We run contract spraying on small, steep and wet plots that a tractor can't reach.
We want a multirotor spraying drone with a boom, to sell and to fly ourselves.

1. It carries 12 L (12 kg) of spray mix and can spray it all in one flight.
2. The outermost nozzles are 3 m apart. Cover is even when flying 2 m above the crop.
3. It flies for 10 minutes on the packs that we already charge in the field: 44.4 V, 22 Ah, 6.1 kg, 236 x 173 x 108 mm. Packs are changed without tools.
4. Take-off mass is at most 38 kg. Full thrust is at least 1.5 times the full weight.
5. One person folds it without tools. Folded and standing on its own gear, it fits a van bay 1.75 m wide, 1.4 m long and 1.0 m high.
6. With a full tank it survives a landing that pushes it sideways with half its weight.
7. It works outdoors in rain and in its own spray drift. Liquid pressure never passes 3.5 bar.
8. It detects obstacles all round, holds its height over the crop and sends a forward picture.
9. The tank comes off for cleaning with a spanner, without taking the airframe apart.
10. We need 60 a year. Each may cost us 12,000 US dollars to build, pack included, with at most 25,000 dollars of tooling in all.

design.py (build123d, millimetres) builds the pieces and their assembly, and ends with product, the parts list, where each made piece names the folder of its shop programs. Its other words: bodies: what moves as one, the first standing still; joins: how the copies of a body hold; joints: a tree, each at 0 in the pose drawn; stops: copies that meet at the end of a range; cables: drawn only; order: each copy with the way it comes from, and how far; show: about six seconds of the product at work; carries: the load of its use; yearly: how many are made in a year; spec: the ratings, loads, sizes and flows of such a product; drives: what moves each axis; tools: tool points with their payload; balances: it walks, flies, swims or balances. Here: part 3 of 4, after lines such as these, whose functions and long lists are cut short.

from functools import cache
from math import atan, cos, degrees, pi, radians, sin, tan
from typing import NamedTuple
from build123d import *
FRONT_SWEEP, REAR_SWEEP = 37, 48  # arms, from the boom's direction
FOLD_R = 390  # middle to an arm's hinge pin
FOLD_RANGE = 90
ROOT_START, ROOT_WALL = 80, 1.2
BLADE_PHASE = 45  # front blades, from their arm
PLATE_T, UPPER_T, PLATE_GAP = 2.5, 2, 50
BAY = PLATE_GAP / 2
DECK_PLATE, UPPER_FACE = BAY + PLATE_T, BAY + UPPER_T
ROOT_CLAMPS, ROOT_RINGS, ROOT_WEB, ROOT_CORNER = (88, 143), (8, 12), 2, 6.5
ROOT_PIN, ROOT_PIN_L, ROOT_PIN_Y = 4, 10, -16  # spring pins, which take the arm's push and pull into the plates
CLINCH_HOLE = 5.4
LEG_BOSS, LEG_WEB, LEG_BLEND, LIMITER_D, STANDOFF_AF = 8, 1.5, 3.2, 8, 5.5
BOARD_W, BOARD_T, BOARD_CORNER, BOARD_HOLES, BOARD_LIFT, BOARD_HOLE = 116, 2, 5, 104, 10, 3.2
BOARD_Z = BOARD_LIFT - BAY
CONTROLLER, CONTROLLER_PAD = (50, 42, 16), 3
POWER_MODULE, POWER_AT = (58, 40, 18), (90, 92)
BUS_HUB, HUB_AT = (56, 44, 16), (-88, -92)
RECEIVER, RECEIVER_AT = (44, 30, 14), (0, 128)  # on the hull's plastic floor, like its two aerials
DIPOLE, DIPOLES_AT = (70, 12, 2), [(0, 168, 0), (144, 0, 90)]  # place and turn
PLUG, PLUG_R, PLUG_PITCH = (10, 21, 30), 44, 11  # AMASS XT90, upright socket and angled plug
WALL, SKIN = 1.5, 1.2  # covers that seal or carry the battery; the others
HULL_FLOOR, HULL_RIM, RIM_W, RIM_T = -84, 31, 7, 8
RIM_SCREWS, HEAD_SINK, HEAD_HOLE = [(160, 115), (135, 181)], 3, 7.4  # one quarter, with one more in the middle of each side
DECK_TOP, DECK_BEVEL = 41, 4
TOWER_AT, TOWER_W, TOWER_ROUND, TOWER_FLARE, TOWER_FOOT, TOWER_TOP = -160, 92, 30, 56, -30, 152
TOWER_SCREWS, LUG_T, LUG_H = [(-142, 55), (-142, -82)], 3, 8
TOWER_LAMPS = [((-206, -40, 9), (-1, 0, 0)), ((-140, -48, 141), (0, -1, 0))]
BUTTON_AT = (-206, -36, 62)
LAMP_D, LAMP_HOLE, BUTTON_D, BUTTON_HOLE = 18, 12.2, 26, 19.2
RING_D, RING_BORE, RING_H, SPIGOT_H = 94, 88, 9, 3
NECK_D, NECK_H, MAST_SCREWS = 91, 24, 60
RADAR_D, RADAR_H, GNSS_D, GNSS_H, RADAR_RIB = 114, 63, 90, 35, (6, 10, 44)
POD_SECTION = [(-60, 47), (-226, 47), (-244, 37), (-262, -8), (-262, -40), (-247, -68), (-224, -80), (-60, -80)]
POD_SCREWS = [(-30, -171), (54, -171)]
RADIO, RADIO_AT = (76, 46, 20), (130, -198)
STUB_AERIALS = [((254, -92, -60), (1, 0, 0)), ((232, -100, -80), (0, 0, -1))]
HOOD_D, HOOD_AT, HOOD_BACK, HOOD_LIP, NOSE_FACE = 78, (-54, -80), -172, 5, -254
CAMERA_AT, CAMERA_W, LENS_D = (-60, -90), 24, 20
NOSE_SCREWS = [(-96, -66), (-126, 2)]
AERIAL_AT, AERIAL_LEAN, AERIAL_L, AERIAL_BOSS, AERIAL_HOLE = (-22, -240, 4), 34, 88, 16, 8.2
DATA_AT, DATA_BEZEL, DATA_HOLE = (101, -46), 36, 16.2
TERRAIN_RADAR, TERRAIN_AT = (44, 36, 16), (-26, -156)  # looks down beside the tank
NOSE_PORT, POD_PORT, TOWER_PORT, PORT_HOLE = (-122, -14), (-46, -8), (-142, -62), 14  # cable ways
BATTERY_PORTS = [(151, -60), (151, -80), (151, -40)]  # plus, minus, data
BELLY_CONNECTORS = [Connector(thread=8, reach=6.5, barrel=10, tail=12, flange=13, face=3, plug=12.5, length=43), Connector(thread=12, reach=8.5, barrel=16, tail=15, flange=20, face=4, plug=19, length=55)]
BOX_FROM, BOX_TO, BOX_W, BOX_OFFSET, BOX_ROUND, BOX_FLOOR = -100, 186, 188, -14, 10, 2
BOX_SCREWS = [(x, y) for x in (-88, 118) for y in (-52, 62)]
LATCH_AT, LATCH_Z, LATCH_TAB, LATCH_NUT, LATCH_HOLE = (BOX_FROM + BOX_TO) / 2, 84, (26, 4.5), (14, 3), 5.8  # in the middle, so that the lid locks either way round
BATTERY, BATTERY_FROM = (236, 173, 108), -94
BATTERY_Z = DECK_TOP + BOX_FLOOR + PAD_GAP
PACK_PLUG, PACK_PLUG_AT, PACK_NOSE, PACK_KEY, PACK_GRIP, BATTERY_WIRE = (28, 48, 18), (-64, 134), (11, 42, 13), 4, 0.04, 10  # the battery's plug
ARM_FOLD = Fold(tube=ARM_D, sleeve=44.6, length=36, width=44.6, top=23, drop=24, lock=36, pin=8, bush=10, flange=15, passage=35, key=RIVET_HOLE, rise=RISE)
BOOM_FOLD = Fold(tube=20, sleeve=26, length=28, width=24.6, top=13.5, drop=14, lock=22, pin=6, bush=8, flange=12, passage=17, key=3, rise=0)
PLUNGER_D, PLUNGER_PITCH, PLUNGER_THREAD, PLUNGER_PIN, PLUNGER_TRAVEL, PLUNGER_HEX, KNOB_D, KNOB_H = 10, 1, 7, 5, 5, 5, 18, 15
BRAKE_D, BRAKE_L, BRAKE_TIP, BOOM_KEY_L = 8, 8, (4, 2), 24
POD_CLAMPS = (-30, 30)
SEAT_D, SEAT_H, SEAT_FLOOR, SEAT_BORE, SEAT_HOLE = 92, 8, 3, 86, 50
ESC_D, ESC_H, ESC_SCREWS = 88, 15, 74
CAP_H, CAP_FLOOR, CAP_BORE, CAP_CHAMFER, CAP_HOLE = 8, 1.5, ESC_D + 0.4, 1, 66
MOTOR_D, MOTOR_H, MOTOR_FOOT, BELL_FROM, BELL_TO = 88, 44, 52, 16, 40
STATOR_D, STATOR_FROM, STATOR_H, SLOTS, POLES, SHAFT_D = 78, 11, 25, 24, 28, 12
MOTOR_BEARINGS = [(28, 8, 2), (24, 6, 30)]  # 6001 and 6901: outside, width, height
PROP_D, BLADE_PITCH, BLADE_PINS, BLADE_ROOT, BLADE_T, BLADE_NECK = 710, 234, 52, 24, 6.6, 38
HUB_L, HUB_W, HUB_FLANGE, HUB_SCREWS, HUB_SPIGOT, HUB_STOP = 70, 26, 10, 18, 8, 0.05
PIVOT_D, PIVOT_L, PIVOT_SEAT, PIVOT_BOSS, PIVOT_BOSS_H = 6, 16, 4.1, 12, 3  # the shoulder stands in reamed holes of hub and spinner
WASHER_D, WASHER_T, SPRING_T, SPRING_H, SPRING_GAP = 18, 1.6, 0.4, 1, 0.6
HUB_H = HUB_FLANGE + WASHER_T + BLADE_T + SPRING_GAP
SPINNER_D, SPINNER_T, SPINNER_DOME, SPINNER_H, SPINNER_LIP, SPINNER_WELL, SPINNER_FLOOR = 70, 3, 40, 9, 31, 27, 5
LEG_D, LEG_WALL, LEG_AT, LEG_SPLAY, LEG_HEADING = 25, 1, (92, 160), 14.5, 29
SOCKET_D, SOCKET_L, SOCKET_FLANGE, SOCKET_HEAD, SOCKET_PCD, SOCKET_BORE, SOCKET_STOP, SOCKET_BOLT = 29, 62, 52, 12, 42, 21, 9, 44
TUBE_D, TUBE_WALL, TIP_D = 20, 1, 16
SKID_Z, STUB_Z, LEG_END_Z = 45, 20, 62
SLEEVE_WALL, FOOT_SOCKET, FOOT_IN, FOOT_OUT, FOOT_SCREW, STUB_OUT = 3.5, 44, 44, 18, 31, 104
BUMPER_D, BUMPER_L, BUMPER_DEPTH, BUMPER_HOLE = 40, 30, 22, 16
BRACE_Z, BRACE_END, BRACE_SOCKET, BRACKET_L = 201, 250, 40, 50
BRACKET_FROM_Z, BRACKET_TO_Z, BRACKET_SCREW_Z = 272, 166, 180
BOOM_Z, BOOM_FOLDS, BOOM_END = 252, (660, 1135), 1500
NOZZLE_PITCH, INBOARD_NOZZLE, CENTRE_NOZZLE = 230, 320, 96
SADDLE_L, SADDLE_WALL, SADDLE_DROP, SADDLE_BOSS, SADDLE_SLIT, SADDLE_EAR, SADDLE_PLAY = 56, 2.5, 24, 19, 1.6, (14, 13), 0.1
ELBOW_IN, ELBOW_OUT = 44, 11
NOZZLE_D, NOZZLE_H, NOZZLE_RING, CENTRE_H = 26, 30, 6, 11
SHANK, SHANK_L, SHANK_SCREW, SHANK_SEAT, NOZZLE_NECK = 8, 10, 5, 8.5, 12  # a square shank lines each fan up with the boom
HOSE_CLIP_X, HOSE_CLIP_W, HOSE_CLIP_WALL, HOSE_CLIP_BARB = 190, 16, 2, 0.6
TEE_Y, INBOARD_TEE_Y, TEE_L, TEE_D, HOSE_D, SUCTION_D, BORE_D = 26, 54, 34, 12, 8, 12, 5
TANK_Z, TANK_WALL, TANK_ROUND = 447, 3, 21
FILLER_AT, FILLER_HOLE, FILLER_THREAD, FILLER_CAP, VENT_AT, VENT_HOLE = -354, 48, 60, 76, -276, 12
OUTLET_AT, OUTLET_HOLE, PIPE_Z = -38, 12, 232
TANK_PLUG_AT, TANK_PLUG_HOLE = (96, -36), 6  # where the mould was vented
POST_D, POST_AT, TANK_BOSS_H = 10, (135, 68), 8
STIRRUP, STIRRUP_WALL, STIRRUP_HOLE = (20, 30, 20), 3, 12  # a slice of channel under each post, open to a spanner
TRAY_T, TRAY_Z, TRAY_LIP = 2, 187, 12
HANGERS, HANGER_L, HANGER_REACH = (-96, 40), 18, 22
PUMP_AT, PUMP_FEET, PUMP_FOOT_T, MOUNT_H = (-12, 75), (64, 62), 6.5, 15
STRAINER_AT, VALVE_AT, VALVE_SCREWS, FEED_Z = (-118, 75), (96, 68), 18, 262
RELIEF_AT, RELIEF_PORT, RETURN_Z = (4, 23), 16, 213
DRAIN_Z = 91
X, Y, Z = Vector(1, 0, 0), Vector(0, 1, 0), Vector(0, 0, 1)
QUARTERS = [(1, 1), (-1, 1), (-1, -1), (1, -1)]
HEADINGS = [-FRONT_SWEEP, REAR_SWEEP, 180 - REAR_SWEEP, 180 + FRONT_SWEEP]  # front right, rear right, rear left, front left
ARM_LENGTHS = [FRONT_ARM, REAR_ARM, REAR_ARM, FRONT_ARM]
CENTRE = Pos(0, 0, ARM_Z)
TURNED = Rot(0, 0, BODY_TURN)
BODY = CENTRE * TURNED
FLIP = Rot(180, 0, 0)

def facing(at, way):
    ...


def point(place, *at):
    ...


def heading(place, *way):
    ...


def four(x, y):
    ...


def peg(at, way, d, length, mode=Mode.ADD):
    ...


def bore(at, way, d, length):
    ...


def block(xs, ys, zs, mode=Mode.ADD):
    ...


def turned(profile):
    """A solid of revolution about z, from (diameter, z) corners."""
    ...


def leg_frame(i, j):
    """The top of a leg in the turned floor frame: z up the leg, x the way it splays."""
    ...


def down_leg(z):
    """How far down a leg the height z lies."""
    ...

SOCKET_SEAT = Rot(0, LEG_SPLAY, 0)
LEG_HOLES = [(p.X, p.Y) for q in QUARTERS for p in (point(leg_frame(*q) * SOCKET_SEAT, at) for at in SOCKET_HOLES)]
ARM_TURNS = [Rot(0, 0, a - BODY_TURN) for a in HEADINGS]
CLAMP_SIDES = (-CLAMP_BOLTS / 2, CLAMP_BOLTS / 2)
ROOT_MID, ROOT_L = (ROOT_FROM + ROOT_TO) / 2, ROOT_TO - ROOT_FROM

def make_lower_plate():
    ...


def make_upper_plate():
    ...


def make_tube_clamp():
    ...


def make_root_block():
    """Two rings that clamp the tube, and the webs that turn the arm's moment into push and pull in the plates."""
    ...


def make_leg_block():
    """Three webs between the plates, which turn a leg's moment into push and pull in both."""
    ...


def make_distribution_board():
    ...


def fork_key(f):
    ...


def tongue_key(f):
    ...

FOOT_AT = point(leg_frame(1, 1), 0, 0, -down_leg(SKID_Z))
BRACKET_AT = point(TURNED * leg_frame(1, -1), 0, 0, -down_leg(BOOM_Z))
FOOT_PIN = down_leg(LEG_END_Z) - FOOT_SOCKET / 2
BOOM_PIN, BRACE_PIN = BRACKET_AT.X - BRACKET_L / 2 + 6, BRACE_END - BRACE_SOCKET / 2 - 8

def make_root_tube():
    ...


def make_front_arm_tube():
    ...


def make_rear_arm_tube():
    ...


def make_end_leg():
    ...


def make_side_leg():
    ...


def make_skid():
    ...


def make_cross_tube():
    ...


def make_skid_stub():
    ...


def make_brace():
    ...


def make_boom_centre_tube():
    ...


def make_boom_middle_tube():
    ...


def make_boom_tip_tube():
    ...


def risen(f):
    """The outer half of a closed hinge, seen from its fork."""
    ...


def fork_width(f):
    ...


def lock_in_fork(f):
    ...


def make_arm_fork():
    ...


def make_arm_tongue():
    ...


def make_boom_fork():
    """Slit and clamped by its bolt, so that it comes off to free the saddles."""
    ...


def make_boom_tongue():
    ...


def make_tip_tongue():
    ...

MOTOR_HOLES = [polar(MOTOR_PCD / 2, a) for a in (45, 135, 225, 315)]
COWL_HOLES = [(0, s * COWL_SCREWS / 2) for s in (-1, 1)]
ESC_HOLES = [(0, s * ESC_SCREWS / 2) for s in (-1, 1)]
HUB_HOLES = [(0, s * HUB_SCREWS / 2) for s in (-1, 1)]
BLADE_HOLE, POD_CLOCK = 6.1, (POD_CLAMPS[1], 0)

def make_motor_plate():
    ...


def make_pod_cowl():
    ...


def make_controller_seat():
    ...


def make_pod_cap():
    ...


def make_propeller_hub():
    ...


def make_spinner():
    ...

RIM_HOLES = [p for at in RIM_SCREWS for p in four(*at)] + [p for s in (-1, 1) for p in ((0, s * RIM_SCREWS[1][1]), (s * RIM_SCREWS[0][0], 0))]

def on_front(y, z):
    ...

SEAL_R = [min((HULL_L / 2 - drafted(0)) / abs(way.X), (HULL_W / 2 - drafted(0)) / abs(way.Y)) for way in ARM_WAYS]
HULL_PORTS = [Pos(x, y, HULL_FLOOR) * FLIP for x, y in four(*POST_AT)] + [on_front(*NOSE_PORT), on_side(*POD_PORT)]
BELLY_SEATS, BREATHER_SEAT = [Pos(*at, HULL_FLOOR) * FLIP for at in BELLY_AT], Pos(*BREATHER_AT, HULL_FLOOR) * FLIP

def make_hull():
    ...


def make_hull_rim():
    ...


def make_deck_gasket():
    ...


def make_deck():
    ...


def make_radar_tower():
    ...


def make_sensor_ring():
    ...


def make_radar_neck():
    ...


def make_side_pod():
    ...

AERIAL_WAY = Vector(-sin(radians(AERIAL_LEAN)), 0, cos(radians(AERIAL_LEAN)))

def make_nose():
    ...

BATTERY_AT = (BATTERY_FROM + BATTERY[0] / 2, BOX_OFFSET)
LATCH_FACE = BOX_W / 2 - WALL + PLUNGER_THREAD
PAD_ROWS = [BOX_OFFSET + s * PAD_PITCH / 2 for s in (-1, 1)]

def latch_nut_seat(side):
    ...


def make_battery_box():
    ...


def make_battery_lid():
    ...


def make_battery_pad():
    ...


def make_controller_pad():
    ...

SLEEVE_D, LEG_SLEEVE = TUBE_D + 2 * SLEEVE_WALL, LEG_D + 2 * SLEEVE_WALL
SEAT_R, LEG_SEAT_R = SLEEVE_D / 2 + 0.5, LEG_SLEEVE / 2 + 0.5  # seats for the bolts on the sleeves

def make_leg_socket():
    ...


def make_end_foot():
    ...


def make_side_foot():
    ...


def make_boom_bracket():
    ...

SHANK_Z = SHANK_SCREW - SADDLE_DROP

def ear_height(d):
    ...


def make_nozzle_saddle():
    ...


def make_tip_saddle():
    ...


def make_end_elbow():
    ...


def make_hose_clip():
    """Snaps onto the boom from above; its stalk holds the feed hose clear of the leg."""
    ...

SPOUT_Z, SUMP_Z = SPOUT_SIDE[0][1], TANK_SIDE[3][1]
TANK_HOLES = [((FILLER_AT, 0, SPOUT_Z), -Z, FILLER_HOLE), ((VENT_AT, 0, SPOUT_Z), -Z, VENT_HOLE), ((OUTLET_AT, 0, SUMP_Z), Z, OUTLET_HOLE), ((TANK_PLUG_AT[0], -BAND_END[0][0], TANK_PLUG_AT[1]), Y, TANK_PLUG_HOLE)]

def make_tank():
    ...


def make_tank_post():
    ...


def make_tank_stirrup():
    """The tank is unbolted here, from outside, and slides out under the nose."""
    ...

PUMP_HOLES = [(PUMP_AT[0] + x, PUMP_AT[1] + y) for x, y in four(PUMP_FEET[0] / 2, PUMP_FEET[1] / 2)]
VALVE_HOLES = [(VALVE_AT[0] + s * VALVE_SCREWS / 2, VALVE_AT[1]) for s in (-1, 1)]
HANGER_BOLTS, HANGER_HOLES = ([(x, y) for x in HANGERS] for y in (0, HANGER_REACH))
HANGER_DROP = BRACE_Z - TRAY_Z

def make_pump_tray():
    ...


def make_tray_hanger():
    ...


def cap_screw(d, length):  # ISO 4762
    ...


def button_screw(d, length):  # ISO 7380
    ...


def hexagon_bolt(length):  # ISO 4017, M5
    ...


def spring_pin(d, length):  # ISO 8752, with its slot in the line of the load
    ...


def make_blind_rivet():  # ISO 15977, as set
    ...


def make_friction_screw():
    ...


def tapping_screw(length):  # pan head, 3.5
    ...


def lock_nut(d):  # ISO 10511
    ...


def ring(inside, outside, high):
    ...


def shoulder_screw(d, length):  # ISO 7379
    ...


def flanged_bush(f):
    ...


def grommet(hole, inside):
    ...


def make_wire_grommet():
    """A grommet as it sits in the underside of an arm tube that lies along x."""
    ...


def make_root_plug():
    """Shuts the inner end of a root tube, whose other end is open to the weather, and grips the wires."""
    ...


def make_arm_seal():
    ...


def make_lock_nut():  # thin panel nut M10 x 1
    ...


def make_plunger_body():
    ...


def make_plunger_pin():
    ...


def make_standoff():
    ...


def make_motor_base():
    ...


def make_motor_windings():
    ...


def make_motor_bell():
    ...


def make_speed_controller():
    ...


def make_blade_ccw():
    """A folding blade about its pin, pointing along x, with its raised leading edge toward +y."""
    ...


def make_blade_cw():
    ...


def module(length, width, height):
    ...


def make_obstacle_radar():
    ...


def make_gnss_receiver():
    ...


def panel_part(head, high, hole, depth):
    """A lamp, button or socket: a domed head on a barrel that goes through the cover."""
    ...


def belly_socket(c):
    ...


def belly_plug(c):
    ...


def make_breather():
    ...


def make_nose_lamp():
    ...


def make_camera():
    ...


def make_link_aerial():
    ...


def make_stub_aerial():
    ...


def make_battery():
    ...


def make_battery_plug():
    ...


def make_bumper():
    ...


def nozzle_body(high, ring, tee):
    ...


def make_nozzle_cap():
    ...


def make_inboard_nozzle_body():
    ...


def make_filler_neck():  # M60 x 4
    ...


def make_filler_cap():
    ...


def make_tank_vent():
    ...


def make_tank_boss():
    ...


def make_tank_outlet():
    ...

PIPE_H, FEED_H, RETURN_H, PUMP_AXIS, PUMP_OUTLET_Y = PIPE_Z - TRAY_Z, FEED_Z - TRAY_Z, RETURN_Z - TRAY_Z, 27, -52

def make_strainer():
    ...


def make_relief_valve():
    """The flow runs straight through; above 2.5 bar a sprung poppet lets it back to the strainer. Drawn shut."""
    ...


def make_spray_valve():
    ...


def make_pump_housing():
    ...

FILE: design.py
def make_pump_rotor():
    with BuildPart() as rotor:
        peg((-33.9, 0, PUMP_AXIS), X, 6, 90.8)
        peg((-29, 0, PUMP_AXIS + 1.5), X, 17, 8)  # eccentric
        peg((0.1, 0, PUMP_AXIS), X, 30, 43.8)
    return rotor.part


def make_pump_mount():
    return turned([(0, -10), (4, -10), (4, 0), (15, 0), (15, MOUNT_H), (4, MOUNT_H), (4, MOUNT_H - 4), (0, MOUNT_H - 4)])


COCK_Y = -LEG_SLEEVE / 2 - 7.5


def make_drain_cock():
    with BuildPart() as cock:
        add(ring(LEG_SLEEVE, LEG_SLEEVE + 3, 12))
        peg((0, COCK_Y, -8), Z, 14, 26)
        bore((0, COCK_Y, -8), Z, BORE_D, 26)
        block((-9, 9), (0, LEG_D), (0, 12), Mode.SUBTRACT)
    return cock.part


# ---------------------------------------------------------------- places

ROOTS = [CENTRE * Rot(0, 0, a) for a in HEADINGS]
ARM_FORKS = [root * Pos(FOLD_R, 0, 0) for root in ROOTS]
ARMS = [place * risen(ARM_FOLD) for place in ARM_FORKS]
PODS = [arm * Pos(length, 0, 0) for arm, length in zip(ARMS, ARM_LENGTHS)]
RINGS = [root * Pos(r, 0, 0) for root in ROOTS for r in ROOT_CLAMPS]
CLAMPS = [pod * Pos(x, 0, 0) * FLIP for pod in PODS for x in POD_CLAMPS]
PLATE_SCREWS = [place * Pos(0, y, -DECK_PLATE) * FLIP for place in RINGS + CLAMPS for y in CLAMP_SIDES]
PLATE_SCREWS += [root * Pos(ROOT_CLAMPS[k], y, UPPER_FACE) for root in ROOTS for k, y in ((0, CLAMP_SIDES[0]), (0, 0), (1, CLAMP_SIDES[0]))]
PLATE_SCREWS += [pod * FLIP * Pos(x, y, BAY + SEAT_FLOOR) for pod in PODS for x, y in [(x, CLAMP_SIDES[0]) for x in POD_CLAMPS] + [POD_CLOCK]]
CLAMP_SCREWS = [place * Pos(0, CLAMP_SIDES[1], z) for places, z in ((RINGS, UPPER_FACE), (CLAMPS, BAY + SEAT_FLOOR)) for place in places]
ROOT_PINS = [place * Pos(0, ROOT_PIN_Y, z) * turn for z, turn in ((-DECK_PLATE, FLIP), (UPPER_FACE, Rot())) for place in RINGS]
MOTORS = [pod * Pos(0, 0, DECK_PLATE) for pod in PODS]
PHASES = [BLADE_PHASE, -REAR_SWEEP, REAR_SWEEP, -BLADE_PHASE]
BELLS = [motor * Rot(0, 0, phase) for motor, phase in zip(MOTORS, PHASES)]
HUBS = [bell * Pos(0, 0, MOTOR_H) for bell in BELLS]
BLADE_SEATS = [hub * Rot(0, 0, a) * Pos(BLADE_PINS / 2, 0, HUB_FLANGE) for hub in HUBS for a in (0, 180)]
SIDES = (1, -1)
BOOM_FORKS = [Location(Plane((s * x, 0, BOOM_Z), x_dir=X * s, z_dir=Y)) for x in BOOM_FOLDS for s in SIDES]
HINGES = [(place, ARM_FOLD, 1) for place in ARM_FORKS] + [(place, BOOM_FOLD, side) for place, side in zip(BOOM_FORKS, SIDES * 2)]  # with the cheek that takes the plunger
LOCKS = [place * facing(lock_in_fork(f) + Y * side * fork_width(f) / 2, Y * side) for place, f, side in HINGES]
LOCKS += [BODY * facing((LATCH_AT, BOX_OFFSET + s * LATCH_FACE, LATCH_Z), Y * s) for s in SIDES]
PINS = [place * facing((0, side * (fork_width(f) / 2 + 0.1), -f.drop), Y * -side) for place, f, side in HINGES]
BUSHES = [place * facing((0, s * f.width / 2, -f.drop), Y * s) for place, f, _ in HINGES for s in SIDES]
BRAKES = [place * facing(lock_in_fork(ARM_FOLD) - Y * ARM_FOLD.width / 2, -Y) for place in ARM_FORKS]
RIVETS = [place * Pos(x, 0, ARM_FOLD.sleeve / 2) for pair in zip(ARM_FORKS, ARMS) for place, x in zip(pair, (fork_key(ARM_FOLD), tongue_key(ARM_FOLD)))]
BOOM_BOLTS = [(place * facing((fork_key(f), -side * f.width / 2, 0), Y * -side), f.width) for place, f, side in HINGES[4:]]
BOOM_KEYS = [place * Pos(tongue_key(BOOM_FOLD), 0, BOOM_KEY_L / 2) for place in BOOM_FORKS]
LEGS = [TURNED * leg_frame(*q) for q in QUARTERS]  # rear, left, front, right
ALONG_LEG = Rot(0, 90, 0)
LEG_BOLTS = [(leg * facing((0, i * j * SOCKET_D / 2, -SOCKET_BOLT), Y * i * j), SOCKET_D) for leg, (i, j) in zip(LEGS, QUARTERS)]
FEET = [TURNED * Rot(0, 0, 90 * (1 - i)) * Pos(FOOT_AT.X, i * j * FOOT_AT.Y, SKID_Z) for i, j in QUARTERS]
BRACKETS = [Rot(0, 0, a) * Pos(BRACKET_AT.X, 0, BOOM_Z) for a in (0, 180)]
STUBS = [TURNED * Pos(-FOOT_AT.X, 0, STUB_Z) * Rot(0, 0, a) for a in (90, -90)]
BUMPERS = [TURNED * facing((i * FOOT_AT.X, j * (FOOT_AT.Y + STUB_OUT - BUMPER_DEPTH), STUB_Z), Y * j) for i, j in QUARTERS]
SLEEVE_BOLTS = [(LEGS[k] * facing((LEG_SEAT_R, 0, -down), X), 2 * LEG_SEAT_R) for down, legs in ((FOOT_PIN, range(4)), (down_leg(BRACKET_SCREW_Z), (3, 1))) for k in legs]
GEAR_BOLTS = [TURNED * facing((i * (FOOT_AT.X - FOOT_SCREW), j * (FOOT_AT.Y + SEAT_R), SKID_Z), Y * j) for i, j in QUARTERS]
GEAR_BOLTS += [TURNED * facing((i * (FOOT_AT.X + SEAT_R), j * (FOOT_AT.Y + FOOT_SCREW), STUB_Z), X * i) for i, j in QUARTERS]
GEAR_BOLTS += [Pos(s * BOOM_PIN, 0, BOOM_Z + SEAT_R) for s in SIDES] + [facing((s * BRACE_PIN, -s * SEAT_R, BRACE_Z), Y * -s) for s in SIDES]
GEAR_BOLTS = [(place, 2 * SEAT_R) for place in GEAR_BOLTS] + [(Pos(*at, TRAY_Z - TRAY_T) * FLIP, TRAY_T + HANGER_DROP + SEAT_R) for at in HANGER_BOLTS]
NOZZLE_XS = [BOOM_END - k * NOZZLE_PITCH for k in (4, 3, 2, 1, 0)]
NOZZLES = [Pos(s * x, 0, BOOM_Z) for x in NOZZLE_XS for s in SIDES]
INBOARD = [Pos(s * INBOARD_NOZZLE, 0, BOOM_Z) for s in SIDES]
MIDDLE = Pos(CENTRE_NOZZLE, 0, BRACE_Z)
ELBOWS = [place * Rot(0, 0, a) for place, a in zip(NOZZLES[8:], (0, 180))]
SADDLES = [(place, TUBE_D, 0) for place in NOZZLES[:6] + INBOARD + [MIDDLE]] + [(place, TIP_D, 0) for place in NOZZLES[6:8]] + [(place, TIP_D, (ELBOW_OUT - ELBOW_IN) / 2) for place in ELBOWS]
SADDLE_SCREWS = [place * facing((x, -SADDLE_EAR[1] / 2 + 1, ear_height(d)), -Y) for place, d, x in SADDLES]
NOZZLE_SCREWS = [facing(place.position + Vector(0, -SHANK_SEAT, SHANK_Z), -Y) for place, _, _ in SADDLES]
TANK = Pos(0, 0, TANK_Z) * TURNED
BOSS_TOPS = [TANK * Pos(x, y, TANK_BOSS_H) * Rot(0, 0, 0 if x > 0 else 180) for x, y in four(*POST_AT)]  # with x pointing to the open end
STIRRUPS = [top * Location(Plane((-STIRRUP_HOLE, 0, STIRRUP[1] / 2), x_dir=Y, z_dir=X)) for top in BOSS_TOPS]
TANK_PLUG = TANK * facing(TANK_HOLES[-1][0], -Y)
OUTLET = Pos(point(TANK, OUTLET_AT, 0, SUMP_Z))
PUMP = Pos(*PUMP_AT, TRAY_Z + MOUNT_H)
STRAINER, RELIEF, VALVE = (Pos(*at, TRAY_Z) for at in (STRAINER_AT, RELIEF_AT, VALVE_AT))
DRAIN = LEGS[0] * Pos(0, 0, -down_leg(DRAIN_Z))
MAST = BODY * Pos(TOWER_AT, 0, TOWER_TOP)
RADAR_Z = 2 * RING_H + NECK_H
GNSS_Z = RADAR_Z + RADAR_H + RING_H
BOARD = BODY * Pos(0, 0, BOARD_Z)
PLUGS = [BOARD * turn * Pos(PLUG_R, 0, BOARD_T) for turn in ARM_TURNS]
AERIAL = CENTRE * facing(Vector(AERIAL_AT) + AERIAL_WAY * AERIAL_BOSS, AERIAL_WAY)
GROMMETS = [BODY * place for place in HULL_PORTS + [Pos(*at, DECK_TOP) for at in [TOWER_PORT] + BATTERY_PORTS]]
BELLY_PLUGS = [BODY * seat * Pos(0, 0, c.face) for seat, c in zip(BELLY_SEATS, BELLY_CONNECTORS)]

PACK_SOCKET = BODY * Pos(BATTERY_FROM + BATTERY[0], *PACK_PLUG_AT)
NOSE_FIXINGS = [BODY * on_front(*at) * Pos(0, 0, -WALL) * FLIP for at in NOSE_SCREWS]
DATA_SOCKET = BODY * on_front(*DATA_AT)

if __name__ == "__main__":
    m4x10, m4x35, m4x50, tapper = button_screw(4, 10), cap_screw(4, 35), cap_screw(4, 50), tapping_screw(13)
    nut_m4, nut_m3, plunger_pin, plunger_body = lock_nut(4), lock_nut(3), make_plunger_pin(), make_plunger_body()

    def copies(piece, places):
        return [place * piece for place in places]

    assembly = Compound(children=[
        BODY * Pos(0, 0, -DECK_PLATE) * make_lower_plate(),  # Lower plate-1
        BODY * Pos(0, 0, BAY) * make_upper_plate(),  # Upper plate-1
        *copies(make_root_block(), [root * Pos(ROOT_MID, 0, 0) for root in ROOTS]),  # Root block
        *copies(make_tube_clamp(), CLAMPS),  # Tube clamp
        *copies(m4x10, PLATE_SCREWS),  # Plate screw with thread lock
        *copies(m4x35, CLAMP_SCREWS),  # Clamp screw with thread lock
        *copies(spring_pin(ROOT_PIN, ROOT_PIN_L), ROOT_PINS),  # Root pin
        *copies(make_leg_block(), [leg * SOCKET_SEAT * Pos(0, 0, WALL + PLATE_T) for leg in LEGS]),  # Leg block
        *copies(cap_screw(4, 65), [BODY * Pos(*at, UPPER_FACE) for at in LEG_HOLES]),  # Socket screw with nylon patch
        *copies(turned([(4, -0.9), (CLINCH_HOLE, -0.9), (CLINCH_HOLE, 0), (7.9, 0), (7.9, 2), (4, 2)]), [BODY * Pos(*at, BAY) * FLIP for at in BOX_SCREWS]),  # Clinch nut
        *copies(make_standoff(), [BODY * Pos(*at, -BAY) for at in four(BOARD_HOLES / 2, BOARD_HOLES / 2)]),  # Board standoff
        *copies(button_screw(3, 6), [BODY * Pos(*at, z) * turn for z, turn in ((-DECK_PLATE, FLIP), (BOARD_Z + BOARD_T, Rot())) for at in four(BOARD_HOLES / 2, BOARD_HOLES / 2)]),  # Board screw with thread lock
        BOARD * make_distribution_board(),  # Distribution board-1
        *copies(module(*PLUG), PLUGS),  # Arm power plug
        BOARD * Pos(0, 0, BOARD_T) * make_controller_pad(),  # Controller pad-1
        BOARD * Pos(0, 0, BOARD_T + CONTROLLER_PAD) * module(*CONTROLLER),  # Flight controller-1
        BODY * Pos(*POWER_AT, -BAY) * module(*POWER_MODULE),  # Power module-1
        BODY * Pos(*HUB_AT, -BAY) * module(*BUS_HUB),  # Bus hub-1

        BODY * make_hull(),  # Hull-1
        BODY * Pos(0, 0, HULL_RIM - RIM_T) * make_hull_rim(),  # Hull rim-1
        BODY * Pos(0, 0, HULL_RIM) * make_deck_gasket(),  # Deck gasket-1
        BODY * make_deck(),  # Deck-1
        *copies(tapping_screw(16), [BODY * Pos(*at, DECK_TOP - HEAD_SINK) for at in RIM_HOLES]),  # Deck screw
        *copies(make_arm_seal(), [root * facing(X * r, X) for root, r in zip(ROOTS, SEAL_R)]),  # Arm seal
        *copies(grommet(PORT_HOLE, POST_D), GROMMETS),  # Grommet
        *copies(ring(4.3, LIMITER_D, WALL), [BODY * Pos(*at, -DECK_PLATE - WALL) for at in LEG_HOLES]),  # Compression limiter
        BODY * BREATHER_SEAT * make_breather(),  # Breather-1
        BODY * BELLY_SEATS[0] * belly_socket(BELLY_CONNECTORS[0]),  # Pump socket-1
        BODY * BELLY_SEATS[1] * belly_socket(BELLY_CONNECTORS[1]),  # Valve socket-1
        BELLY_PLUGS[0] * belly_plug(BELLY_CONNECTORS[0]),  # Pump plug-1
        BELLY_PLUGS[1] * belly_plug(BELLY_CONNECTORS[1]),  # Valve plug-1
        BODY * Pos(*RECEIVER_AT, HULL_FLOOR + WALL) * module(*RECEIVER),  # Receiver-1
        *copies(module(*DIPOLE), [BODY * Pos(x, y, HULL_FLOOR + WALL) * Rot(0, 0, a) for x, y, a in DIPOLES_AT]),  # Receiver aerial
        BODY * Pos(*TERRAIN_AT, HULL_FLOOR + WALL) * module(*TERRAIN_RADAR),  # Terrain radar-1
        DATA_SOCKET * panel_part(DATA_BEZEL, 5, DATA_HOLE, 14),  # Data socket-1
        CENTRE * make_nose(),  # Nose-1
        CENTRE * Pos(0, NOSE_FACE + SKIN, 0) * make_nose_lamp(),  # Nose lamp-1
        CENTRE * facing((CAMERA_AT[0], NOSE_FACE + SKIN, CAMERA_AT[1]), -Y) * make_camera(),  # Camera-1
        AERIAL * make_link_aerial(),  # Link aerial-1
        CENTRE * make_side_pod(),  # Side pod-1
        CENTRE * Pos(*RADIO_AT, POD_SECTION[-1][1] + 1.15 * SKIN) * module(*RADIO),  # Radio link-1
        *copies(make_stub_aerial(), [CENTRE * facing(*seat) for seat in STUB_AERIALS]),  # Stub aerial
        BODY * make_radar_tower(),  # Radar tower-1
        *copies(panel_part(LAMP_D, 5, LAMP_HOLE, 14), [BODY * facing(Vector(at) + Vector(way) * 2, way) for at, way in TOWER_LAMPS]),  # Status lamp
        BODY * facing(Vector(BUTTON_AT) - X * 2, -X) * panel_part(BUTTON_D, 12, BUTTON_HOLE, 16),  # Arming button-1
        *copies(tapper, [BODY * Pos(*at, DECK_TOP + LUG_T) for at in TOWER_SCREWS + POD_SCREWS] + NOSE_FIXINGS + [motor * Pos(*at) for motor in MOTORS for at in COWL_HOLES]),  # Cover screw
        *copies(make_sensor_ring(), [MAST * Pos(0, 0, z) for z in (0, RING_H + NECK_H, RADAR_Z + RADAR_H)]),  # Sensor ring
        MAST * Pos(0, 0, RING_H) * make_radar_neck(),  # Radar neck-1
        MAST * Pos(0, 0, RADAR_Z) * make_obstacle_radar(),  # Obstacle radar-1
        MAST * Pos(0, 0, GNSS_Z) * make_gnss_receiver(),  # GNSS receiver-1
        *copies(m4x50, [MAST * Pos(0, s * MAST_SCREWS / 2, -2 * WALL) * FLIP for s in SIDES]),  # Radar screw with nylon patch
        *copies(m4x35, [MAST * Pos(0, s * MAST_SCREWS / 2, GNSS_Z + 21) for s in SIDES]),  # GNSS screw with nylon patch
        BODY * make_battery_box(),  # Battery box-1
        *copies(button_screw(4, 22), [BODY * Pos(*at, DECK_TOP + BOX_FLOOR) for at in BOX_SCREWS]),  # Box screw with nylon patch
        *copies(make_battery_pad(), [BODY * Pos(BATTERY_AT[0], y, DECK_TOP + BOX_FLOOR) for y in PAD_ROWS]),  # Battery pad
        BODY * Pos(*BATTERY_AT, BATTERY_Z) * make_battery(),  # Battery-1
        PACK_SOCKET * make_battery_plug(),  # Battery plug-1
        *copies(make_lock_nut(), [BODY * latch_nut_seat(s) for s in SIDES]),  # Lid lock nut
        BODY * make_battery_lid(),  # Battery lid-1

        *copies(make_root_tube(), ROOTS),  # Root tube
        *copies(make_root_plug(), [root * Pos(ROOT_START, 0, 0) for root in ROOTS]),  # Root plug
        *copies(make_arm_fork(), ARM_FORKS),  # Arm fork
        *copies(make_arm_tongue(), ARMS),  # Arm tongue
        *copies(make_front_arm_tube(), [ARMS[0], ARMS[3]]),  # Front arm tube
        *copies(make_rear_arm_tube(), ARMS[1:3]),  # Rear arm tube
        *copies(make_wire_grommet(), PODS),  # Wire grommet
        *copies(flanged_bush(ARM_FOLD), BUSHES[:8]),  # Arm bush
        *copies(shoulder_screw(8, 60), PINS[:4]),  # Arm hinge pin
        *copies(lock_nut(6), [pin * FLIP for pin in PINS[:4]]),  # Arm pin nut
        *copies(make_blind_rivet(), RIVETS),  # Arm rivet
        *copies(make_friction_screw(), BRAKES),  # Friction screw with thread lock
        *copies(nut_m4, [at * Pos(0, 0, -grip) * FLIP for at, grip in LEG_BOLTS] + [Pos(*at, TRAY_Z - TRAY_T) * FLIP for at in PUMP_HOLES]),  # Lock nut M4
        *copies(plunger_body, LOCKS[:4] + LOCKS[8:]),  # Lock body
        *copies(plunger_pin, LOCKS[:4] + LOCKS[8:]),  # Lock pin
        *copies(make_pod_cowl(), PODS),  # Pod cowl
        *copies(make_motor_plate(), [pod * Pos(0, 0, BAY) for pod in PODS]),  # Motor plate
        *copies(make_motor_base(), MOTORS),  # Motor base
        *copies(make_motor_windings(), MOTORS),  # Motor windings
        *copies(ring(SHAFT_D + 0.04, *MOTOR_BEARINGS[0][:2]), [motor * Pos(0, 0, MOTOR_BEARINGS[0][2]) for motor in MOTORS]),  # Motor lower bearing
        *copies(ring(SHAFT_D + 0.04, *MOTOR_BEARINGS[1][:2]), [motor * Pos(0, 0, MOTOR_BEARINGS[1][2]) for motor in MOTORS]),  # Motor upper bearing
        *copies(make_motor_bell(), BELLS),  # Motor bell
        *copies(m4x10, [pod * Pos(at + Z * BAY) * FLIP for pod in PODS for at in MOTOR_HOLES]),  # Motor screw with thread lock
        *copies(make_controller_seat(), [pod * Pos(0, 0, -BAY) * FLIP for pod in PODS]),  # Controller seat
        *copies(make_speed_controller(), [pod * Pos(0, 0, -BAY - SEAT_H - ESC_H) for pod in PODS]),  # Speed controller
        *copies(make_pod_cap(), [pod * Pos(0, 0, -BAY - SEAT_H - ESC_H - CAP_FLOOR) for pod in PODS]),  # Pod cap
        *copies(button_screw(3, 25), [pod * Pos(*at, -BAY - SEAT_H - ESC_H - CAP_FLOOR) * FLIP for pod in PODS for at in ESC_HOLES]),  # Pod cap screw with thread lock
        *copies(make_propeller_hub(), HUBS),  # Propeller hub
        *copies(make_spinner(), [hub * Pos(0, 0, HUB_H) for hub in HUBS]),  # Spinner
        *copies(cap_screw(4, 30), [hub * Pos(*at, HUB_H + SPINNER_FLOOR) for hub in HUBS for at in HUB_HOLES]),  # Hub screw with thread lock
        *copies(make_blade_ccw(), [seat * Pos(0, 0, WASHER_T) for seat in BLADE_SEATS[0:2] + BLADE_SEATS[4:6]]),  # Propeller blade CCW
        *copies(make_blade_cw(), [seat * Pos(0, 0, WASHER_T) for seat in BLADE_SEATS[2:4] + BLADE_SEATS[6:8]]),  # Propeller blade CW
        *copies(ring(6.4, WASHER_D, WASHER_T), BLADE_SEATS),  # Nylon washer
        *copies(turned([(WASHER_D, 0), (WASHER_D, SPRING_T), (6.2, SPRING_H), (6.2, SPRING_H - SPRING_T)]), [seat * Pos(0, 0, WASHER_T + BLADE_T) for seat in BLADE_SEATS]),  # Friction spring
        *copies(shoulder_screw(PIVOT_D, PIVOT_L), [seat * Pos(0, 0, -PIVOT_SEAT) for seat in BLADE_SEATS]),  # Pivot screw with thread lock

        *copies(make_leg_socket(), LEGS),  # Leg socket
        *copies(make_end_leg(), [leg * ALONG_LEG for leg in LEGS[0::2]]),  # End leg
        *copies(make_side_leg(), [leg * ALONG_LEG for leg in LEGS[1::2]]),  # Side leg
        *copies(m4x35, [at for at, _ in LEG_BOLTS]),  # Leg bolt
        *copies(make_end_foot(), FEET[0::2]),  # End foot
        *copies(make_side_foot(), FEET[1::2]),  # Side foot
        *copies(make_skid(), [TURNED * Pos(0, s * FOOT_AT.Y, SKID_Z) for s in SIDES]),  # Skid
        TURNED * Pos(FOOT_AT.X, 0, STUB_Z) * Rot(0, 0, 90) * make_cross_tube(),  # Cross tube-1
        *copies(make_skid_stub(), STUBS),  # Skid stub
        *copies(make_bumper(), BUMPERS),  # Bumper
        *copies(make_boom_bracket(), BRACKETS),  # Boom bracket
        Pos(0, 0, BRACE_Z) * make_brace(),  # Brace-1
        *copies(cap_screw(3, 40), [at for at, _ in SLEEVE_BOLTS]),  # Sleeve bolt
        *copies(cap_screw(3, 35), [at for at, _ in GEAR_BOLTS]),  # Gear bolt

        TANK * make_tank(),  # Tank-1
        TANK * Pos(FILLER_AT, 0, SPOUT_Z) * make_filler_neck(),  # Filler neck-1
        TANK * Pos(FILLER_AT, 0, SPOUT_Z) * make_filler_cap(),  # Filler cap-1
        TANK * Pos(VENT_AT, 0, SPOUT_Z) * make_tank_vent(),  # Tank vent-1
        OUTLET * make_tank_outlet(),  # Tank outlet-1
        TANK_PLUG * panel_part(10, 2, TANK_PLUG_HOLE + 0.2, TANK_WALL),  # Tank plug-1
        *copies(make_tank_boss(), [TANK * Pos(*at) for at in four(*POST_AT)]),  # Tank boss
        *copies(hexagon_bolt(10), [top * Pos(0, 0, STIRRUP_WALL) for top in BOSS_TOPS]),  # Tank bolt with nylon patch
        *copies(make_tank_stirrup(), STIRRUPS),  # Tank stirrup
        *copies(make_tank_post(), [top * Pos(0, 0, STIRRUP[1]) for top in BOSS_TOPS]),  # Tank post
        *copies(cap_screw(5, 12), [BODY * Pos(*at, -BAY) for at in four(*POST_AT)] + [top * Pos(0, 0, STIRRUP[1] - STIRRUP_WALL) * FLIP for top in BOSS_TOPS]),  # Post screw with thread lock
        *copies(make_tray_hanger(), [Pos(x, 0, BRACE_Z) for x in HANGERS]),  # Tray hanger
        Pos(0, 0, TRAY_Z - TRAY_T) * make_pump_tray(),  # Pump tray-1
        *copies(tapper, [Pos(*at, TRAY_Z - TRAY_T) * FLIP for at in HANGER_HOLES]),  # Hanger screw
        *copies(make_pump_mount(), [Pos(*at, TRAY_Z) for at in PUMP_HOLES]),  # Pump mount
        PUMP * make_pump_housing(),  # Pump housing-1
        PUMP * make_pump_rotor(),  # Pump rotor-1
        STRAINER * make_strainer(),  # Strainer-1
        RELIEF * make_relief_valve(),  # Relief valve-1
        VALVE * make_spray_valve(),  # Spray valve-1
        *copies(m4x10, [Pos(*at, TRAY_Z + MOUNT_H + PUMP_FOOT_T) for at in PUMP_HOLES] + [Pos(*at, TRAY_Z - TRAY_T) * FLIP for at in VALVE_HOLES + [STRAINER_AT, RELIEF_AT]]),  # Tray screw with thread lock
        DRAIN * make_drain_cock(),  # Drain cock-1

        Pos(0, 0, BOOM_Z) * make_boom_centre_tube(),  # Boom centre tube-1
        *copies(make_boom_middle_tube(), BOOM_FORKS[:2]),  # Boom middle tube
        *copies(make_boom_tip_tube(), BOOM_FORKS[2:]),  # Boom tip tube
        *copies(make_boom_fork(), BOOM_FORKS),  # Boom fork
        *copies(make_boom_tongue(), BOOM_FORKS[:2]),  # Boom tongue
        *copies(make_tip_tongue(), BOOM_FORKS[2:]),  # Tip tongue
        *copies(flanged_bush(BOOM_FOLD), BUSHES[8:]),  # Boom bush
        *copies(shoulder_screw(6, 40), PINS[4:]),  # Boom hinge pin
        *copies(lock_nut(5), [pin * FLIP for pin in PINS[4:]]),  # Boom pin nut
        *copies(spring_pin(BOOM_FOLD.key, BOOM_KEY_L), BOOM_KEYS),  # Tongue pin
        *copies(cap_screw(3, 30), [at for at, _ in BOOM_BOLTS]),  # Boom bolt
        *copies(nut_m3, [at * Pos(0, 0, -grip) * FLIP for at, grip in BOOM_BOLTS + SLEEVE_BOLTS + GEAR_BOLTS]),  # Lock nut M3
        *copies(plunger_body, LOCKS[4:8]),  # Boom lock body
        *copies(plunger_pin, LOCKS[4:8]),  # Boom lock pin
        *copies(make_nozzle_saddle(), NOZZLES[:6] + INBOARD + [MIDDLE]),  # Nozzle saddle
        *copies(make_tip_saddle(), NOZZLES[6:8]),  # Tip saddle
        *copies(make_end_elbow(), ELBOWS),  # End elbow
        *copies(make_hose_clip(), [Pos(s * HOSE_CLIP_X, 0, BOOM_Z) for s in SIDES]),  # Hose clip
        *copies(button_screw(4, 12), NOZZLE_SCREWS),  # Nozzle screw with nylon patch
        *copies(tapper, SADDLE_SCREWS),  # Nozzle clamp screw
        *copies(ring(NOZZLE_NECK + 0.2, 22, NOZZLE_RING), [place * Pos(0, 0, -SADDLE_DROP - NOZZLE_RING) for place in NOZZLES]),  # Nozzle ring
        *copies(nozzle_body(NOZZLE_H, NOZZLE_RING, True), NOZZLES),  # Nozzle body
        MIDDLE * nozzle_body(CENTRE_H, 0, False),  # Centre nozzle body-1
        *copies(make_nozzle_cap(), [place * Pos(0, 0, -SADDLE_DROP - NOZZLE_RING - NOZZLE_H) for place in NOZZLES] + [MIDDLE * Pos(0, 0, -SADDLE_DROP - CENTRE_H)]),  # Nozzle cap
        *copies(make_inboard_nozzle_body(), INBOARD),  # Inboard nozzle
        *copies(panel_part(TEE_D - 2, 3, BORE_D + 0.2, 8), [place * facing((s * TEE_L / 2, TEE_Y, 0), X * s) for place, s in zip(NOZZLES[8:], SIDES)]),  # Hose end plug
    ])


# ---------------------------------------------------------------- product

CORNERS, BOOM_HALVES = ["front right", "rear right", "rear left", "front left"], ["right", "left"]
BLACK, SATIN, BRIGHT, STEEL, YELLOW, GREEN, CREAM = "#1c1c1e plastic", "black anodised", "aluminium", "stainless steel", "#e8b90c plastic", "#25e055 plastic", "#ece8d8 plastic"
ALLOY, STRONG_ALLOY, NYLON = "aluminium 6061-T6", "aluminium 7075-T6", "PA12"
MOTOR = "brushless outrunner motor 7825, 135 KV, 44.4 V 3300 W, 3.75 N m continuous, sensorless"
PUMP_NAME = "brushless motor 44 V 60 W with diaphragm pump head, 5 L/min, 3.5 bar, IP67"
PLUNGER = "short index plunger M10x1, pin 5, travel 5, stainless"
REST_PLUNGER = "short index plunger M10x1, pin 5, travel 5, with rest position, stainless"  # a quarter turn parks the knob, and frees both hands
PLATE_SCREW, CLAMP_SCREW, MOTOR_SCREW, PIVOT_SCREW = "Plate screw with thread lock", "Clamp screw with thread lock", "Motor screw with thread lock", "Pivot screw with thread lock"
HUB_SCREW, POD_CAP_SCREW, BOARD_SCREW = "Hub screw with thread lock", "Pod cap screw with thread lock", "Board screw with thread lock"
TRAY_SCREW, POST_SCREW, FRICTION_SCREW = "Tray screw with thread lock", "Post screw with thread lock", "Friction screw with thread lock"
SOCKET_SCREW, NOZZLE_SCREW, TANK_BOLT = "Socket screw with nylon patch", "Nozzle screw with nylon patch", "Tank bolt with nylon patch"
MOTOR_PARTS = ["Motor base", "Motor windings", "Motor lower bearing", "Motor upper bearing"]


def xyz(v):
    return [round(c, 4) for c in Vector(v)]


def up(place):
    return heading(place, 0, 0, 1)


def names(piece, count=1, after=0):
    return [f"{piece}-{after + k + 1}" for k in range(count)]


def made(material, finish):
    return {"material": material, "finish": finish}


def unit(name, material, finish, grams, *threads):
    return {"bought": name, "material": material, "finish": finish, "grams": grams} | ({"threads": list(threads)} if threads else {})


def thread(male, d, pitch, start, along):
    return {"male": male, "d": d, "pitch": pitch, "from": xyz(start), "to": xyz(Vector(start) + along)}


def standard(name, finish=STEEL):
    return {"bought": name, "finish": finish}


def shoulder(d, length, grams, grade="stainless", material="stainless steel 304"):
    size, pitch, tail = {6: (5, 0.8, 9.5), 8: (6, 1, 11)}[d]
    return unit(f"shoulder screw {d} x {length}, M{size}, ISO 7379, {grade}", material, STEEL, grams, thread(True, size, pitch, Z * -2.4, Z * (2.4 - tail)))


def slotted_pin(d, length, grams):
    return unit(f"slotted spring pin ISO 8752 {d} x {length}, heavy duty, stainless", "stainless spring steel 301", STEEL, grams) | {"flexible": True}


def plunger(name):
    return unit(name, "stainless steel 303", SATIN, 7, thread(True, PLUNGER_D, PLUNGER_PITCH, (0, 0, 0), Z * -PLUNGER_THREAD))  # set in thread lock


def connector(piece, c, rating, socket_grams, plug_grams):
    return {f"{piece} socket": unit(f"circular connector M{c.thread} A, {rating}, panel, plastic shell, IP67", "PA66", BLACK, socket_grams, thread(False, c.thread, 1, Z * c.face, Z * (-c.reach - 0.5))),
            f"{piece} plug": unit(f"circular cable plug M{c.thread} A, {rating}, straight, plastic ring, IP67", "PA66", BLACK, plug_grams, thread(True, c.thread, 1, (0, 0, 0), Z * -c.reach))}


MADE = {
    "Lower plate": made(STRONG_ALLOY, SATIN), "Upper plate": made(ALLOY, SATIN), "Motor plate": made(STRONG_ALLOY, SATIN), "Pump tray": made("aluminium 5052-H32", SATIN),
    **{name: made(ALLOY, SATIN) for name in ("Root block", "Tube clamp", "Root tube", "Front arm tube", "Rear arm tube", "Arm fork", "Arm tongue", "Propeller hub", "Spinner", "Leg block", "Leg socket", "End leg", "Side leg", "Skid",
                                             "Cross tube", "Skid stub", "Brace", "Tank post", "Tank stirrup", "Boom centre tube", "Boom middle tube", "Boom tip tube", "Boom fork", "Boom tongue", "Tip tongue")},
    **{name: made(ALLOY, BRIGHT) for name in ("Sensor ring", "Controller seat", "Pod cap")},
    **{name: made(NYLON, BLACK) for name in ("Deck", "Nose", "Side pod", "Radar tower", "Radar neck", "Battery box", "Battery lid", "Pod cowl", "End foot", "Side foot", "Boom bracket", "Tray hanger",
                                             "Nozzle saddle", "Tip saddle", "End elbow", "Hose clip")},
    **{name: made("foam", "black") for name in ("Deck gasket", "Battery pad", "Controller pad")},
    "Hull": made("ASA", BLACK), "Hull rim": made("ABS", BLACK), "Tank": made("HDPE", CREAM), "Distribution board": made("FR4", "black"),
}
SHANK_THREAD = thread(False, 4, 0.7, (0, -SHANK / 2, SHANK_Z), Y * SHANK)
BOUGHT = {
    PLATE_SCREW: standard("ISO7380 M4x10"), CLAMP_SCREW: standard("ISO4762 M4x35"), MOTOR_SCREW: standard("ISO7380 M4x10"), HUB_SCREW: standard("ISO4762 M4x30"),
    POD_CAP_SCREW: standard("ISO7380 M3x25"), BOARD_SCREW: standard("ISO7380 M3x6"), SOCKET_SCREW: standard("ISO4762 M4x65"),
    NOZZLE_SCREW: standard("ISO7380 M4x12"), POST_SCREW: standard("ISO4762 M5x12"), TANK_BOLT: standard("ISO4017 M5x10"), TRAY_SCREW: standard("ISO7380 M4x10"),
    "Radar screw with nylon patch": standard("ISO4762 M4x50"), "GNSS screw with nylon patch": standard("ISO4762 M4x35"), "Box screw with nylon patch": standard("ISO7380 M4x22"), "Clinch nut": standard("CLINCH M4"),
    "Leg bolt": standard("ISO4762 M4x35"), "Boom bolt": standard("ISO4762 M3x30"), "Gear bolt": standard("ISO4762 M3x35"), "Sleeve bolt": standard("ISO4762 M3x40"),
    "Lock nut M3": standard("ISO10511 M3"), "Lock nut M4": standard("ISO10511 M4"), "Boom pin nut": standard("ISO7040 M5"), "Arm pin nut": standard("ISO7040 M6"),
    "Deck screw": standard("TAPPING 3.5x16"), "Cover screw": standard("TAPPING 3.5x13"), "Hanger screw": standard("TAPPING 3.5x13"), "Nozzle clamp screw": standard("TAPPING 3.5x13"),
    "Nylon washer": unit("plastic washer M6, 6.4 x 18 x 1.6, wide, nylon", "PA66", "white plastic", 0.4),
    "Friction spring": unit("disc spring 18 x 6.2 x 0.4, free height 1, 130 N", "stainless spring steel 301", STEEL, 0.7) | {"flexible": True},
    PIVOT_SCREW: shoulder(PIVOT_D, PIVOT_L, 7.3, "12.9, zinc flake", "alloy steel 42CrMo4"), "Boom hinge pin": shoulder(6, 40, 12.5), "Arm hinge pin": shoulder(8, 60, 31),
    "Root pin": slotted_pin(ROOT_PIN, ROOT_PIN_L, 0.59), "Tongue pin": slotted_pin(BOOM_FOLD.key, BOOM_KEY_L, 0.8),
    "Arm rivet": unit("blind rivet 4 x 8, dome, aluminium, grip 3 to 5", "aluminium AlMg3.5", SATIN, 0.7) | {"set": True},
    FRICTION_SCREW: unit("set screw with nylon tip M8 x 8, socket 4, stainless", "stainless steel 304", STEEL, 1.5, thread(True, BRAKE_D, 1.25, Z * BRAKE_TIP[1], Z * (BRAKE_L - BRAKE_TIP[1]))),  # set until it just holds the arm half way down
    "Arm bush": unit("flanged plain bush 8 x 10 x 10, flange 15, plastic", "PA6", "dark grey plastic", 0.6),
    "Boom bush": unit("flanged plain bush 6 x 8 x 8, flange 12, plastic", "PA6", "dark grey plastic", 0.35),
    "Lock body": plunger(REST_PLUNGER), "Boom lock body": plunger(PLUNGER), "Lock pin": unit(REST_PLUNGER, "stainless steel 303", BLACK, 6), "Boom lock pin": unit(PLUNGER, "stainless steel 303", YELLOW, 6),

    "Compression limiter": unit("aluminium round spacer M4 x 1.5, plain, outside 8", ALLOY, BRIGHT, 0.15),  # keeps the hull's plastic out of the legs' screwed joints
    "Board standoff": unit("hexagon standoff M3 x 10, female-female, 5.5 across flats, brass", "brass", "brass", 1.7, *(thread(False, 3, 0.5, Z * z, Z * (BOARD_LIFT / 2 - z)) for z in (0, BOARD_LIFT))),
    "Grommet": unit("thin-lipped EPDM grommet, 14 mm hole, bore 10", "rubber EPDM", "black", 0.8),
    "Breather": unit("screw-in pressure vent M12 with PTFE membrane, IP67", "PA6", BLACK, 2),
    "Wire grommet": unit("thin-lipped EPDM grommet, 18 mm hole, bore 14", "rubber EPDM", "black", 1),
    "Root plug": unit("soft plug for tube 40 x 1.2, slit for three wires", "rubber EPDM", "black", 2.5),
    "Arm seal": unit("rubber sleeve grommet for 40 mm tube", "rubber EPDM", "black", 5),
    "Bumper": unit("rubber end cap for 20 mm tube", "rubber EPDM", "#d8281e rubber", 30),
    "Motor base": unit(MOTOR, STRONG_ALLOY, BRIGHT, 93, *(thread(False, 4, 0.7, at, Z * 8.5) for at in MOTOR_HOLES)),
    "Motor windings": unit(MOTOR, "copper on silicon steel", "copper", 319),
    "Motor lower bearing": unit(MOTOR, "stainless steel 420", STEEL, 21), "Motor upper bearing": unit(MOTOR, "stainless steel 420", STEEL, 11),
    "Motor bell": unit(MOTOR, "aluminium, steel and magnets", SATIN, 170, *(thread(False, 4, 0.7, (x, y, MOTOR_H), Z * -7) for x, y in HUB_HOLES)),
    "Speed controller": unit("potted three-phase speed controller 90 V 100 A, with keyed bullet sockets", "epoxy in aluminium", SATIN, 105),
    "Propeller blade CCW": unit("folding carbon propeller blade 28 x 9.2 inch, CCW", "carbon fibre composite", "#2a2a2c plastic", 58),
    "Propeller blade CW": unit("folding carbon propeller blade 28 x 9.2 inch, CW", "carbon fibre composite", "#2a2a2c plastic", 58),
    "Battery": unit("lithium polymer battery 12S 44.4 V 22 Ah in a hard case with handle, with protection board, thermistor, current sensor and CAN bus", "lithium polymer", "#33363b plastic", 6100),
    "Battery plug": unit("keyed two-pole anti-spark battery plug with data pins, 200 A, 400 A for 30 s, angled", "PA6", YELLOW, 60),
    "Arm power plug": unit("XT90 socket and plug, 90 A", "PA6", YELLOW, 16),
    **connector("Pump", BELLY_CONNECTORS[0], "3 pins, 60 V, 3 A", 3, 4), **connector("Valve", BELLY_CONNECTORS[1], "5 pins, 60 V, 4 A", 8, 12),
    "Flight controller": unit("flight controller with inertial unit and barometer, 5 V 3 W", "aluminium", SATIN, 62),
    "Power module": unit("power module, 90 V in, 12 V 5 A and 5 V 3 A out", "aluminium", SATIN, 55),
    "Bus hub": unit("CAN bus hub 12 V", "aluminium", SATIN, 35),
    "Receiver": unit("remote control receiver 2.4 GHz, 5 V, for two aerials", "ABS", BLACK, 16), "Receiver aerial": unit("adhesive dipole aerial 2.4 GHz", "FR4", BLACK, 2),
    "Radio link": unit("video and telemetry radio 12 V 6 W, IP67", "aluminium", SATIN, 75),
    "Terrain radar": unit("terrain radar 24 GHz, 12 V 2 W", "PC", BLACK, 40),
    "Obstacle radar": unit("scanning obstacle radar 24 GHz, 12 V 8 W, IP67", "ASA", BLACK, 290, *(thread(False, 4, 0.7, (0, s * MAST_SCREWS / 2, z), Z * way * 10) for s in SIDES for z, way in ((-SPIGOT_H, 1), (RADAR_H + SPIGOT_H, -1)))),
    "GNSS receiver": unit("GNSS receiver with compass, 5 V, IP67", "ASA", BLACK, 75),
    "Camera": unit("forward camera 12 V 2 W, IP67", "PC", "#101418 plastic", 18),
    "Link aerial": unit("rod aerial 900 MHz", "TPU", BLACK, 18), "Stub aerial": unit("stub aerial 5.8 GHz", "ASA", BLACK, 7),
    "Status lamp": unit("panel indicator lamp 12 mm, LED, 12 V DC, green, IP67", "PC", GREEN, 4),
    "Nose lamp": unit("potted LED status lamp 12 V 1 W, green", "PC", GREEN, 9),
    "Arming button": unit("panel push button 19 mm, 12 V, IP67", "PA6", BLACK, 12),
    "Data socket": unit("panel data socket 16 mm with cap, IP67", "PA6", "grey plastic", 9),
    "Pump housing": unit(PUMP_NAME, "PA6", BLACK, 300),
    "Pump rotor": unit(PUMP_NAME, "stainless steel 420", STEEL, 88),
    "Pump mount": unit("rubber buffer mount 15 x 15 M4, stud 10 mm and tapped hole", "rubber EPDM", "black", 7.6, thread(True, 4, 0.7, (0, 0, 0), Z * -10), thread(False, 4, 0.7, Z * MOUNT_H, Z * -4)),
    "Strainer": unit("line strainer, 80 mesh, for 12 mm hose", "PP", BLACK, 28, thread(False, 4, 0.7, (0, 0, 0), Z * 10)),
    "Relief valve": unit("inline pressure relief valve, opens at 2.5 bar, 5 L/min, with return port, for 8 mm hose", "acetal (POM)", BLACK, 24, thread(False, 4, 0.7, (0, 0, 0), Z * 10)),
    "Spray valve": unit("solenoid valve 48 V 4 W with flow meter and three outlets, IP67", "acetal (POM)", BLACK, 95, *(thread(False, 4, 0.7, X * s * VALVE_SCREWS / 2, Z * 10) for s in SIDES)),
    "Drain cock": unit("drain cock on a 32 mm tube clip", "PP", "#d8281e plastic", 5),  # shut in flight; drawn open, in one piece
    "Filler neck": unit("low spin-weld filler neck M60x4", "HDPE", CREAM, 10, thread(True, FILLER_THREAD, 4, Z * 1.5, Z * 8.5)),
    "Filler cap": unit("low screw cap M60x4 with seal", "PP", "#2a48d0 plastic", 20, thread(False, FILLER_THREAD, 4, Z * 2, Z * 8)),
    "Tank vent": unit("spin-weld tank vent with non-return valve", "HDPE", "white plastic", 14),
    "Tank outlet": unit("spin-weld outlet elbow for 12 mm hose", "HDPE", BLACK, 10),
    "Tank plug": unit("spin-weld blanking plug, 6 mm", "HDPE", BLACK, 0.2),
    "Tank boss": unit("spin-weld boss with stainless insert M5", "HDPE", CREAM, 4, thread(False, 5, 0.8, Z * TANK_BOSS_H, Z * -TANK_BOSS_H)),
    "Nozzle body": unit("nozzle body with square shank, anti-drip valve and swivel tee for 8 mm hose", "acetal (POM)", BLACK, 22, SHANK_THREAD),
    "Centre nozzle body": unit("short nozzle body with square shank, anti-drip valve and swivel inlet for 8 mm hose", "acetal (POM)", BLACK, 14, SHANK_THREAD),
    "Inboard nozzle": unit("slim drop nozzle with square shank and anti-drip valve, 0.2 L/min", "acetal (POM)", YELLOW, 18, SHANK_THREAD),
    "Nozzle cap": unit("quick cap with flat-fan tip 110 degrees, 0.2 L/min, screen and gasket", "acetal (POM)", YELLOW, 14),
    "Nozzle ring": unit("aluminium spacer ring 12.2 x 22 x 6", ALLOY, BRIGHT, 4.3),
    "Lid lock nut": unit("thin panel nut M10x1, hexagon 14, 3 thick, brass", "brass", "nickel", 2.51, thread(False, PLUNGER_D, PLUNGER_PITCH, (0, 0, 0), Z * LATCH_NUT[1])),
    "Hose end plug": unit("blanking plug for an 8 mm push-in fitting", "acetal (POM)", BLACK, 0.5),
}

ARM_TUBES = ["Front arm tube-1", "Rear arm tube-1", "Rear arm tube-2", "Front arm tube-2"]
BLADES = names("Propeller blade CCW", 2) + names("Propeller blade CW", 2) + names("Propeller blade CCW", 2, 2) + names("Propeller blade CW", 2, 2)
STUB_IN_FOOT = ["Cross tube-1", "Skid stub-1", "Skid stub-2", "Cross tube-1"]
SADDLE_NAMES = names("Nozzle saddle", 9) + names("Tip saddle", 2) + names("End elbow", 2)
NOZZLE_SADDLES = [0, 1, 2, 3, 4, 5, 9, 10, 11, 12]  # the saddle of each outboard nozzle
BOOM_TONGUES, BOOM_TUBES = names("Boom tongue", 2) + names("Tip tongue", 2), names("Boom middle tube", 2) + names("Boom tip tube", 2)
BOOM_SECTIONS = [f"{half} boom {part}" for part in ("middle", "tip") for half in BOOM_HALVES]
bodies, joins, joints, stops, drives = {"frame": []}, [], [], [], []


def hinge(name, on, at, axis, **more):
    joints.append({"name": name, "type": "hinge", "on": on, "moves": name, "at": xyz(at), "axis": xyz(axis), **more})


def lock(name, on, place, pin):
    bodies[name] = [pin]
    joints.append({"name": name, "type": "slide", "on": on, "moves": name, "at": xyz(place.position), "axis": xyz(up(place)), "range": [0, PLUNGER_TRAVEL]})


def fold(name, on, index, pin, fork_name, tongue_name, after):
    place, f, _ = HINGES[index]
    lock(f"{name} lock", on, LOCKS[index], pin)
    hinge(name, on, point(place, 0, 0, -f.drop), heading(place, 0, 1, 0), range=[0, FOLD_RANGE], after={f"{name} lock": PLUNGER_TRAVEL, **after}, holds_by=[pin, tongue_name])
    stops.extend({"joint": name, "at": angle, "between": [tongue_name, fork_name]} for angle in (0, FOLD_RANGE))


def nozzle_parts(k):
    return [SADDLE_NAMES[NOZZLE_SADDLES[k]], f"Nozzle clamp screw-{NOZZLE_SADDLES[k] + 1}", f"{NOZZLE_SCREW}-{NOZZLE_SADDLES[k] + 1}", f"Nozzle ring-{k + 1}", f"Nozzle body-{k + 1}", f"Nozzle cap-{k + 1}"]


STOWED = [90 - abs(phase) for phase in PHASES]  # blades across the arm, for folding
